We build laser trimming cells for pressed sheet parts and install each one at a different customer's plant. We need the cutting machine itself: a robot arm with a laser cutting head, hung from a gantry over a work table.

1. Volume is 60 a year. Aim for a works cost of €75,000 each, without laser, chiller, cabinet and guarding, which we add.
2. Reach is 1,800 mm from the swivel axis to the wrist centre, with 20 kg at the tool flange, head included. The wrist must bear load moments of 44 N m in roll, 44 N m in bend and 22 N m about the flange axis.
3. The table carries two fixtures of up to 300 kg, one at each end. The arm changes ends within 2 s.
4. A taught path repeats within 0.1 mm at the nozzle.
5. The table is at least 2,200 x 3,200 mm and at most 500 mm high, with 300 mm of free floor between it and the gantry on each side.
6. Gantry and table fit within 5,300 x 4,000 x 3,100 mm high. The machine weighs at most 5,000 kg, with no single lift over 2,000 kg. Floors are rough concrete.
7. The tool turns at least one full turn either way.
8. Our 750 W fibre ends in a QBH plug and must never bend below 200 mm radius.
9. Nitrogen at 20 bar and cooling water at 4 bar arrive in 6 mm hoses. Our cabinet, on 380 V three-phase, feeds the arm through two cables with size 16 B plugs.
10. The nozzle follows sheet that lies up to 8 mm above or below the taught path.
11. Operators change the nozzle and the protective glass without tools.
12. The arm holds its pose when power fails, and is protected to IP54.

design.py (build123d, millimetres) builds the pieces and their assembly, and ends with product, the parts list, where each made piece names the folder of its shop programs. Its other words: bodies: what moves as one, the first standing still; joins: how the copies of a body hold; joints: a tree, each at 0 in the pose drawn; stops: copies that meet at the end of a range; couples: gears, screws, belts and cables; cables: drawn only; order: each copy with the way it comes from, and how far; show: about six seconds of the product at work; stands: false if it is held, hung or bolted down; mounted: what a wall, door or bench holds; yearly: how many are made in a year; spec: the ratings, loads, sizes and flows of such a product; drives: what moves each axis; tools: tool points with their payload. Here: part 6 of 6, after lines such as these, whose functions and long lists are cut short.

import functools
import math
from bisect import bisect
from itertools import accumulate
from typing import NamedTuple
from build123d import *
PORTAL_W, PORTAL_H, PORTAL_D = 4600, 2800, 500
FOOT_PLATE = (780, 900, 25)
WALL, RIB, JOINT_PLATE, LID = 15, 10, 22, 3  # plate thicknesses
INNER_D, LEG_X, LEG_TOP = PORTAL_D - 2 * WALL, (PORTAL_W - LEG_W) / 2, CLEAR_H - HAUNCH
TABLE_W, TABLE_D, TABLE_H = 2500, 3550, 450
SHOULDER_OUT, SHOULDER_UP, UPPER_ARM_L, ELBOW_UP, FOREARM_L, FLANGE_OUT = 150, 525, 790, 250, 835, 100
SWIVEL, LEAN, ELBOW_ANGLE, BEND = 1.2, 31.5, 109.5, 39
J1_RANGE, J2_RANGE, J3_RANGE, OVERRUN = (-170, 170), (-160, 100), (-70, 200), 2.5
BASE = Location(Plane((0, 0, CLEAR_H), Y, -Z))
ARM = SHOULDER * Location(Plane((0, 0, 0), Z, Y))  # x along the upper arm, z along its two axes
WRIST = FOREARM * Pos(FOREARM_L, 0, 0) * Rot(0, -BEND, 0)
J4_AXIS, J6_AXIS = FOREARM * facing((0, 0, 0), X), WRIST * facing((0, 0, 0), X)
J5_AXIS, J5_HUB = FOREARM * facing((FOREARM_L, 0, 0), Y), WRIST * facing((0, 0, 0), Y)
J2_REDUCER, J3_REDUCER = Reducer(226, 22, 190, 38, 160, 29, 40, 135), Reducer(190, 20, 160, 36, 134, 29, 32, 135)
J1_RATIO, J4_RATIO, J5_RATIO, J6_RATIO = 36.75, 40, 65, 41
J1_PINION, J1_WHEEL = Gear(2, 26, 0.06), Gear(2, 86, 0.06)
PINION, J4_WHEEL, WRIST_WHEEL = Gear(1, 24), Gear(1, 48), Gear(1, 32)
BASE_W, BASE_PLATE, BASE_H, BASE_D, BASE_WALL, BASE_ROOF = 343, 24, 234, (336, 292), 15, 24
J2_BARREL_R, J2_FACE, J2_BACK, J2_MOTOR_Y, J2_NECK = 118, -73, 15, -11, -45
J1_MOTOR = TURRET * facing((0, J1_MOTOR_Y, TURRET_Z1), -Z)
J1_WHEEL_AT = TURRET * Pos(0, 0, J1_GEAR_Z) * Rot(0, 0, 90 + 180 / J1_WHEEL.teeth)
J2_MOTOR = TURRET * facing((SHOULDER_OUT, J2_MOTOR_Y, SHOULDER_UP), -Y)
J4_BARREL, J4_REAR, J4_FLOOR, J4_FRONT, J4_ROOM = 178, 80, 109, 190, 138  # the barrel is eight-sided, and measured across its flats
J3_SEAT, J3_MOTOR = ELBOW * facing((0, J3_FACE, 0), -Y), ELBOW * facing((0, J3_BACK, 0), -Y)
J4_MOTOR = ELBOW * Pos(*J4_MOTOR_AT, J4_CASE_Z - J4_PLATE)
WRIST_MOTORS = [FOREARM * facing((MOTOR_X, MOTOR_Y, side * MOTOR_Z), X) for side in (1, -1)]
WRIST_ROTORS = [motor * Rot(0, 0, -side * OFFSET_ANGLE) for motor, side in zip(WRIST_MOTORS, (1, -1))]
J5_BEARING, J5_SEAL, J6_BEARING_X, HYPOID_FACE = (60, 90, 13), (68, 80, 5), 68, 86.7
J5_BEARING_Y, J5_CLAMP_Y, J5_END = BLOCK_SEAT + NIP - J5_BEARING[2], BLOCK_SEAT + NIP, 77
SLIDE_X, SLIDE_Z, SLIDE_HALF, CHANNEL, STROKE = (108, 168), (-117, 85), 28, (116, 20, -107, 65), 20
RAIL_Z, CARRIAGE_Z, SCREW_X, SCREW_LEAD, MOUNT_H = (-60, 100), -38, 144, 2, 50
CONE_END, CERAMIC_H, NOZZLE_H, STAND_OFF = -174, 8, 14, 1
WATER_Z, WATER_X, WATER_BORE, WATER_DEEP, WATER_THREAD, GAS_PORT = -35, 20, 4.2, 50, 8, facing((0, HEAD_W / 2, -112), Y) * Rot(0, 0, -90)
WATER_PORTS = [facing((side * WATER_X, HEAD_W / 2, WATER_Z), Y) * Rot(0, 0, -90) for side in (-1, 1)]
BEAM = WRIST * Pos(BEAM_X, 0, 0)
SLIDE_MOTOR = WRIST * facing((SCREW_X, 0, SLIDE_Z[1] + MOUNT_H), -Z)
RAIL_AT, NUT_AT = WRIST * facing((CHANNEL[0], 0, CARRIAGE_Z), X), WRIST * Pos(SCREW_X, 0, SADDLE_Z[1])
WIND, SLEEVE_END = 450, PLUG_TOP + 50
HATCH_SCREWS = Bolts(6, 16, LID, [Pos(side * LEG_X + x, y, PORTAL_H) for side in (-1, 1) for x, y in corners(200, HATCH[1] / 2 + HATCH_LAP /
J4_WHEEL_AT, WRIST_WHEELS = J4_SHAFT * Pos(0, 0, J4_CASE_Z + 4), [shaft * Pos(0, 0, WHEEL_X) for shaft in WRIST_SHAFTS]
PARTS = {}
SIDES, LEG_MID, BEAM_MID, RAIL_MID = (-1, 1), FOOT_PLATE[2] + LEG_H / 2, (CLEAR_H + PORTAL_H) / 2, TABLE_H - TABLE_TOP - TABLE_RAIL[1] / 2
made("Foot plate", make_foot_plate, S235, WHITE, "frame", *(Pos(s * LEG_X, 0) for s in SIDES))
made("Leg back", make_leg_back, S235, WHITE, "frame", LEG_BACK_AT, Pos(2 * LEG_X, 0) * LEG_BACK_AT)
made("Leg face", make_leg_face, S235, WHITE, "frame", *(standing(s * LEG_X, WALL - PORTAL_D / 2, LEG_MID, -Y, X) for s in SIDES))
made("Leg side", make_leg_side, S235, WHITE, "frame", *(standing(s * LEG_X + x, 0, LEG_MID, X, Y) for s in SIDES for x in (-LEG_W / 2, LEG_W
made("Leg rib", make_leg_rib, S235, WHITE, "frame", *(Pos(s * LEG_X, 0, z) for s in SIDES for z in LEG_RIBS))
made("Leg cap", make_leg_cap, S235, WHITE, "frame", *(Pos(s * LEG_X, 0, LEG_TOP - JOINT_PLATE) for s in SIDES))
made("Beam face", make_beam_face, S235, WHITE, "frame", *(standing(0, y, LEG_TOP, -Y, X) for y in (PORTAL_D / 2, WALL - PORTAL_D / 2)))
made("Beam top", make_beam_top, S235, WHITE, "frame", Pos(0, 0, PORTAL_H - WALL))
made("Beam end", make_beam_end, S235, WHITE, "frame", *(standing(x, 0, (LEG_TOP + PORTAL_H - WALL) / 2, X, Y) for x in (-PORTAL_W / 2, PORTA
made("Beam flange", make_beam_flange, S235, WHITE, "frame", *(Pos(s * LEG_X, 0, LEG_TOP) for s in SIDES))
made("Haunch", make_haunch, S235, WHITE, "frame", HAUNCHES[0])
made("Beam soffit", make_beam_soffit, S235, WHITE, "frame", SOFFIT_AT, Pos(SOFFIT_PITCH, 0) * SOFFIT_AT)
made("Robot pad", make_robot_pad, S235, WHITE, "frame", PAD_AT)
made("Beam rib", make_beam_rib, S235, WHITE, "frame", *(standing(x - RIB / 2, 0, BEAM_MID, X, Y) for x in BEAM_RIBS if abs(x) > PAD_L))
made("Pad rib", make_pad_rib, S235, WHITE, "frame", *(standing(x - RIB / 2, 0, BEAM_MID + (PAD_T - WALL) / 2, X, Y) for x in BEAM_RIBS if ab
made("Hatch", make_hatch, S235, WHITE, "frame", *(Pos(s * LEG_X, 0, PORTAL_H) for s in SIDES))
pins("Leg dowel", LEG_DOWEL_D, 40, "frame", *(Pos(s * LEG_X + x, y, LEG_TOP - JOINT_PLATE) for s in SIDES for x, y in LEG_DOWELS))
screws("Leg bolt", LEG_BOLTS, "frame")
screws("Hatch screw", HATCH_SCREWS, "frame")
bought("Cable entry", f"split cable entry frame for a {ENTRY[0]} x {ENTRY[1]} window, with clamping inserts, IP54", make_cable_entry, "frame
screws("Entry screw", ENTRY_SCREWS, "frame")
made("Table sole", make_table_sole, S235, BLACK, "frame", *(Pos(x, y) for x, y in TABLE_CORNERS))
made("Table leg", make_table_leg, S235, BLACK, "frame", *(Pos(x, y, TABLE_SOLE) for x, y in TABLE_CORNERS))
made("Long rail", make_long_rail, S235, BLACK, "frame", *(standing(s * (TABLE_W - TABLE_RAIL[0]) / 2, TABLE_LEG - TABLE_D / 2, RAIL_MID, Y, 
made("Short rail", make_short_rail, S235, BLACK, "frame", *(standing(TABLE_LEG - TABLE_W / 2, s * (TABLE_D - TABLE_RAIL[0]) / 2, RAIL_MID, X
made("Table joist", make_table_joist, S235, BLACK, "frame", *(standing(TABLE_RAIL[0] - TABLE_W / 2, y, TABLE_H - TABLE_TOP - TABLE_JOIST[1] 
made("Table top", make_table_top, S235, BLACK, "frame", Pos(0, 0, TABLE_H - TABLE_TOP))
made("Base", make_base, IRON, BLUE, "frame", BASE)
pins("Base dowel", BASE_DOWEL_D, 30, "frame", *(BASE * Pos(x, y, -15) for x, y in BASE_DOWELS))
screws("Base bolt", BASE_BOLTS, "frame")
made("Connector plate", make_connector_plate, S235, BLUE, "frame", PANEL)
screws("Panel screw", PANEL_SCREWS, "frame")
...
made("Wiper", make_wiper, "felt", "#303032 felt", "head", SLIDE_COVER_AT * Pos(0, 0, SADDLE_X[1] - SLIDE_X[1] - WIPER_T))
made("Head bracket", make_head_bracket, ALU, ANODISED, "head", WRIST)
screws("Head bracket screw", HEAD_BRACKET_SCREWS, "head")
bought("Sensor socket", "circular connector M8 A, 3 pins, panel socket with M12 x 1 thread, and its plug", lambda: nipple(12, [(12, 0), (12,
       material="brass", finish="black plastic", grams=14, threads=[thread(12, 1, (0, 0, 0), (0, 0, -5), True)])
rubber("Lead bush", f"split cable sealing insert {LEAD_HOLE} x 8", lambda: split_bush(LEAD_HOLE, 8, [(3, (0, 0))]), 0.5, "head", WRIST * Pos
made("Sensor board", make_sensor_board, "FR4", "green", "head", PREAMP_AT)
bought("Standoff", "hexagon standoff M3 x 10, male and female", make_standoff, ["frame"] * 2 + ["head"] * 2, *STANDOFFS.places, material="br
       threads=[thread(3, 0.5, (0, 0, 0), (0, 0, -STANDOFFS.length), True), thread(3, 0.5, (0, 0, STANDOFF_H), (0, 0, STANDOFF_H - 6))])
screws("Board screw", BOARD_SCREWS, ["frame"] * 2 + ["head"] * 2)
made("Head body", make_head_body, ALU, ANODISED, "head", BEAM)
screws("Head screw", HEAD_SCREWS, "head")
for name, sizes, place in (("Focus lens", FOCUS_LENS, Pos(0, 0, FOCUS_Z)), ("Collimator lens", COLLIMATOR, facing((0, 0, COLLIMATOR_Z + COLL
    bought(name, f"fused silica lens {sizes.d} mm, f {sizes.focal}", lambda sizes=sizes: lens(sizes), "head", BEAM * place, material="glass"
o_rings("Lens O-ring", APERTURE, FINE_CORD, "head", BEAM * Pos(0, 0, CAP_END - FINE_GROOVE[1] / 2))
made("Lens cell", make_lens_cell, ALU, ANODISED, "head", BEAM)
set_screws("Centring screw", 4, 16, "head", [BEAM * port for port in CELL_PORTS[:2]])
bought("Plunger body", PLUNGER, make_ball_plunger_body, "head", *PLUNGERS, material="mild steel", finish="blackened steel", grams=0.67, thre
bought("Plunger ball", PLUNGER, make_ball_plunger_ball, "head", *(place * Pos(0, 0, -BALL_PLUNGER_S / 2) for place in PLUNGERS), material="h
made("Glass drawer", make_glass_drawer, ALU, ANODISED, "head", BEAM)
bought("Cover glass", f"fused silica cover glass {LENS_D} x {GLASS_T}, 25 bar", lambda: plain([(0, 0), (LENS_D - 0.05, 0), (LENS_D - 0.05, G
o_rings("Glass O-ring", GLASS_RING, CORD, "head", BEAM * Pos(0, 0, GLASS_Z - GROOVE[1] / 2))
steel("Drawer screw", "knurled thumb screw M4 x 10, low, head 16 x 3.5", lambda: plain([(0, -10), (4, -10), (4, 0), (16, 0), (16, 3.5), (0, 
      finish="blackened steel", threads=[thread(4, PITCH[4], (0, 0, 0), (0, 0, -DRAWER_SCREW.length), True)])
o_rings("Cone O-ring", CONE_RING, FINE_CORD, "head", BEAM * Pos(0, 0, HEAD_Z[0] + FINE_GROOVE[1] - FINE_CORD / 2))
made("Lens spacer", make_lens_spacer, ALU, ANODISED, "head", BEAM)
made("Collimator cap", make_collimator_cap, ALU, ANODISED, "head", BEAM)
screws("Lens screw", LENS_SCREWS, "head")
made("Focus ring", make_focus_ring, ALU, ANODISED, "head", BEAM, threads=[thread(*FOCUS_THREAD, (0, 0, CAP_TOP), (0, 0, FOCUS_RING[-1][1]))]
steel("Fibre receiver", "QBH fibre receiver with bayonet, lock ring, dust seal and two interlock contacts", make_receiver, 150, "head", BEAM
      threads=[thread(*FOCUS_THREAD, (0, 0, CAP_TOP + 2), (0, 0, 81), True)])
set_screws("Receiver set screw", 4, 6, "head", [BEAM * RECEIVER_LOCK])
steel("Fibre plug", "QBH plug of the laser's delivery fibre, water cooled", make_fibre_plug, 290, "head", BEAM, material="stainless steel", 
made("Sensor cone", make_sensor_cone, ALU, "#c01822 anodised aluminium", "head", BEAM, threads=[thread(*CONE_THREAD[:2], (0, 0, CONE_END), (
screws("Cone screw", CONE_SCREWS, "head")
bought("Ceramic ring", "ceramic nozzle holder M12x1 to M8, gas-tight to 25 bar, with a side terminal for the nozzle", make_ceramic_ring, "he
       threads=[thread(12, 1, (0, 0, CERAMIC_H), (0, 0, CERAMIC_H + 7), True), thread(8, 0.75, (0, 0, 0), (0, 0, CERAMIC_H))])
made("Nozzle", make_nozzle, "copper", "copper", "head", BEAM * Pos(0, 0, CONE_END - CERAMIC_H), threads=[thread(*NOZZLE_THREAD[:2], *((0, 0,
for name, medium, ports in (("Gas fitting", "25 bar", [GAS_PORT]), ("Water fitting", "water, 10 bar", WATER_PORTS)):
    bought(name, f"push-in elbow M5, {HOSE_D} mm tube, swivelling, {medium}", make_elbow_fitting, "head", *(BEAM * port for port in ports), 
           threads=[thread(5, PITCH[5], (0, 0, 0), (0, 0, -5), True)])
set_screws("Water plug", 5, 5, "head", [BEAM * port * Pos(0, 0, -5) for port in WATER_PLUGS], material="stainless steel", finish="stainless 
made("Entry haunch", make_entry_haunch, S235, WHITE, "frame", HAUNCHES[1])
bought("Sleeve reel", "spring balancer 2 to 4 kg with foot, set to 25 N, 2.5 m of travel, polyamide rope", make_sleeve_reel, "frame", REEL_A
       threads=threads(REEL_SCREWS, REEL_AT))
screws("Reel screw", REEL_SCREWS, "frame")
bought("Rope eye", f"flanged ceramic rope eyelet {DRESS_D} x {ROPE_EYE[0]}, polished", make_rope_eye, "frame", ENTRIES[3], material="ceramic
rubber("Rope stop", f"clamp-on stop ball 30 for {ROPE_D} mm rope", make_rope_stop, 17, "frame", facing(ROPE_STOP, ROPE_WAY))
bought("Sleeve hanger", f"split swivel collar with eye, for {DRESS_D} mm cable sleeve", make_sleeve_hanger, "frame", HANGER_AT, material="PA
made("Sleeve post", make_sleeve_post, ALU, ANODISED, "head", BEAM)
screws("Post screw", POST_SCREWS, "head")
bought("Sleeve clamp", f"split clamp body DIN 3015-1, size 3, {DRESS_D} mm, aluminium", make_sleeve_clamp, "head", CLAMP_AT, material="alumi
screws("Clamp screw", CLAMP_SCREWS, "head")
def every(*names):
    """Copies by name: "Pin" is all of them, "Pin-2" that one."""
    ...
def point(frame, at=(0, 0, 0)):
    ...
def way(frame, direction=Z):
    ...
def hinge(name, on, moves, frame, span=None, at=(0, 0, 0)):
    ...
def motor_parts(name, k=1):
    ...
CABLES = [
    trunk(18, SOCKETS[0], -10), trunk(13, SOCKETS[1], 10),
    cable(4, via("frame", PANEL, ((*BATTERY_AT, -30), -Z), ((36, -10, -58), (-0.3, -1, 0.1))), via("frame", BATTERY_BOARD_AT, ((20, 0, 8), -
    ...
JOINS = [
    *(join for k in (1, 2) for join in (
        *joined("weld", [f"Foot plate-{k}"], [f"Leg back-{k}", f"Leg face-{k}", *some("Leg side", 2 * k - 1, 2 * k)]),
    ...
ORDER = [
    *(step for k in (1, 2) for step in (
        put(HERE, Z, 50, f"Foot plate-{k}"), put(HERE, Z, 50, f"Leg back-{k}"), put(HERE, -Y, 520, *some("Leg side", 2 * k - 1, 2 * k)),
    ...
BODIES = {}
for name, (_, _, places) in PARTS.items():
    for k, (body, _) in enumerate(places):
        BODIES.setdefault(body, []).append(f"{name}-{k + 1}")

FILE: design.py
def geared(follows, drive, ratio, between, unit=False):
    return {"follows": follows, "drive": drive, "ratio": ratio, "between": every(*between), **({"unit": True} if unit else {})}


def drive(joint, name, k, rated, peak, speed, **words):
    return {"joint": joint, "by": motor_parts(name, k)[:2], "rated": rated, "peak": peak, "speed": speed, "brake": True, **words}


# A taught trimming path, J1 to J6: once round an oval of 760 x 520 mm, 50 mm over the table, with the nozzle tilted 17 degrees inward
HALF_OVAL = [(0, 9.4, 9.3, 0, 16.6, 0), (-19.3, 12.9, 12.7, 34.4, 8.1, -37.9), (-34.1, 23.6, 22.2, 43.7, -9.6, -48.4), (-36.3, 39.9, 34.4, 37.9, -25.1, -38.7), (0, 51.2, 41.2, 0, -26.7, 0)]
OVAL = HALF_OVAL + [(-a, b, c, -d, e, -f) for a, b, c, d, e, f in HALF_OVAL[-2::-1]]
TAUGHT = [{f"J{k + 1}": angle for k, angle in enumerate(pose)} for pose in OVAL]
SHOW = [{"move": {**TAUGHT[0], "height": STROKE / 2}, "seconds": 0.7}, {"move": {"height": -STROKE / 2}, "seconds": 0.4}, *({"move": pose, "seconds": 0.4, "steady": True} for pose in TAUGHT[1:]),
        {"move": {"J2": 0, "J3": 0, "J5": 0, "height": 0}, "seconds": 0.5}, {"move": {"J1": -168}, "seconds": 1.4}]

product = {
    "name": "LF-1800 portal laser cutting robot",
    "yearly": 60,
    "pieces": {name: entry for name, (_, entry, _) in PARTS.items()},
    "bodies": BODIES,
    "joins": JOINS,
    # The controller ends the ranges just short of the hard stops of J1 to J3. It narrows J2, J3 and J5 where the head or its sleeve would meet forearm, portal or table.
    # J4 and J6 wind the sleeve together: the controller holds their sum within WIND either way, and J4 so near its middle that J6 always has a full turn.
    "joints": [
        hinge("J1", "frame", "turret", BASE, [SWIVEL + end for end in J1_RANGE], (0, 0, BASE_H)),
        hinge("J2", "turret", "upper arm", ARM, [LEAN - end for end in J2_RANGE[::-1]], (0, 0, J2_FACE)),
        hinge("J3", "upper arm", "elbow", J3_SEAT, [end - ELBOW_ANGLE for end in J3_RANGE]),
        hinge("J4", "elbow", "forearm", J4_AXIS, [360 - WIND, WIND - 360], (0, 0, J4_FRONT)),
        hinge("J5", "forearm", "wrist", J5_AXIS, [BEND - 180, BEND + 180], (0, 0, J5_BEARING_Y)),
        hinge("J6", "wrist", "flange", J6_AXIS, [-WIND, WIND], (0, 0, J6_BEARING_X)),
        {"name": "height", "type": "slide", "on": "flange", "moves": "head", "at": point(RAIL_AT), "axis": way(WRIST), "range": [-STROKE / 2, STROKE / 2]},
        hinge("J1 input", "turret", "J1 input", J1_WHEEL_AT), hinge("J1 rotor", "turret", "J1 rotor", J1_MOTOR),
        hinge("J2 rotor", "turret", "J2 rotor", J2_MOTOR), hinge("J3 rotor", "elbow", "J3 rotor", J3_MOTOR),
        hinge("J4 shaft", "elbow", "J4 shaft", J4_WHEEL_AT), hinge("J4 rotor", "elbow", "J4 rotor", J4_MOTOR),
        *(hinge(name, "forearm", name, frame) for name, frame in zip(WHEEL_BODIES[1:] + SMALL_ROTORS[1:], WRIST_WHEELS + WRIST_MOTORS)),
        hinge("J6 cross shaft", "wrist", "J6 cross shaft", J5_HUB, at=(0, 0, J5_BEARING_Y)), hinge("slide rotor", "flange", "slide rotor", SLIDE_MOTOR),
    ],
    "stops": [{"joint": "height", "at": side * STROKE / 2, "between": ["Saddle-1", f"Stop pin-{k}"]} for k, side in zip((1, 2), SIDES)],
    # J6's motor also turns with J5, whose axis its drive passes, and the controller adds that share; its couple names J6 alone
    "couples": [
        geared("J1 input", "J1", J1_RATIO, ["J1 centre gear", "J1 reducer carrier"], True),
        geared("J1 rotor", "J1 input", J1_WHEEL.teeth / J1_PINION.teeth, ["J1 pinion", "J1 wheel"]),
        geared("J2 rotor", "J2", -J2_REDUCER.ratio, ["J2 input gear", "J2 reducer carrier"], True),
        geared("J3 rotor", "J3", -J3_REDUCER.ratio, ["J3 input gear", "J3 reducer carrier"], True),
        geared("J4 shaft", "J4", J4_RATIO, ["J4 hypoid pinion", "J4 ring gear"], True),
        geared("J4 rotor", "J4 shaft", -J4_WHEEL.teeth / PINION.teeth, ["Motor pinion-1", "J4 wheel"]),
        geared("J5 shaft", "J5", J5_RATIO, ["J5 hypoid pinion", "J5 ring gear"], True),
        geared("J5 rotor", "J5 shaft", -WRIST_WHEEL.teeth / PINION.teeth, ["Motor pinion-2", "Wrist wheel-1"]),
        geared("J6 cross shaft", "J6", -1, ["Mitre pinion", "Mitre gear"]),
        geared("J6 shaft", "J6 cross shaft", J6_RATIO, ["J6 hypoid pinion", "J6 ring gear"], True),
        geared("J6 rotor", "J6 shaft", -WRIST_WHEEL.teeth / PINION.teeth, ["Motor pinion-3", "Wrist wheel-2"]),
        geared("slide rotor", "height", 360 / SCREW_LEAD, ["Ball screw", "Ball nut"], True),
    ],
    # Ratings: the motor's torque through the gearing, less a fifth in the cycloidal stages and a third to a half in the hypoid ones, or the reducer's, coupling's or screw's own rating if that is less
    "drives": [
        drive("J1", "Large motor", 1, 980, 2450, 195), drive("J2", "Large motor", 2, 1225, 3060, 175), drive("J3", "Medium motor", 1, 540, 1400, 180),
        drive("J4", "Small motor", 1, 70, 160, 360), drive("J5", "Small motor", 2, 67, 140, 360), drive("J6", "Small motor", 3, 33, 66, 550, **{"with": "J5"}),
        drive("height", "Slide motor", 1, 600, 1300, 100),
    ],
    "tools": [{"on": "Tool flange-1", "at": point(WRIST, (FLANGE_OUT, 0, 0)), "payload_kg": 20}],  # the head and its slide are part of the payload
    "cables": CABLES,
    "order": ORDER,
    "show": SHOW,
    "stands": False,
    "mounted": every("Foot plate", "Table sole"),  # only the feet are anchored; the table stands on shims by its weight
    "spec": {
        "size": [2 * LEG_X + FOOT_PLATE[0], TABLE_D, PORTAL_H + LID + HATCH_SCREWS.washer + HATCH_SCREWS.m],
        "grams": 4500000, "volts": 380,
        "loads": [*({"joint": joint, "newton_metres": moment} for joint, moment in (("J4", 44), ("J5", 44), ("J6", 22))), {"on": "Tool flange-1", "newtons": 200, "way": [0, 0, -1]}],
        # Cutting gas, from its port to the cone behind the nozzle's 1.5 mm orifice, and cooling water through the head; their valves are in the cabinet
        "flows": [{"of": "nitrogen", "bar": 20, "in": point(BEAM * GAS_PORT, (0, 0, -8)), "out": point(BEAM, (0, 0, CONE_END + 20)), "bore": 1.5},
                  {"of": "water", "bar": 4, **{end: point(BEAM * port, (0, 0, -8)) for end, port in zip(("in", "out"), WATER_PORTS)}, "bore": 2}],
    },
}
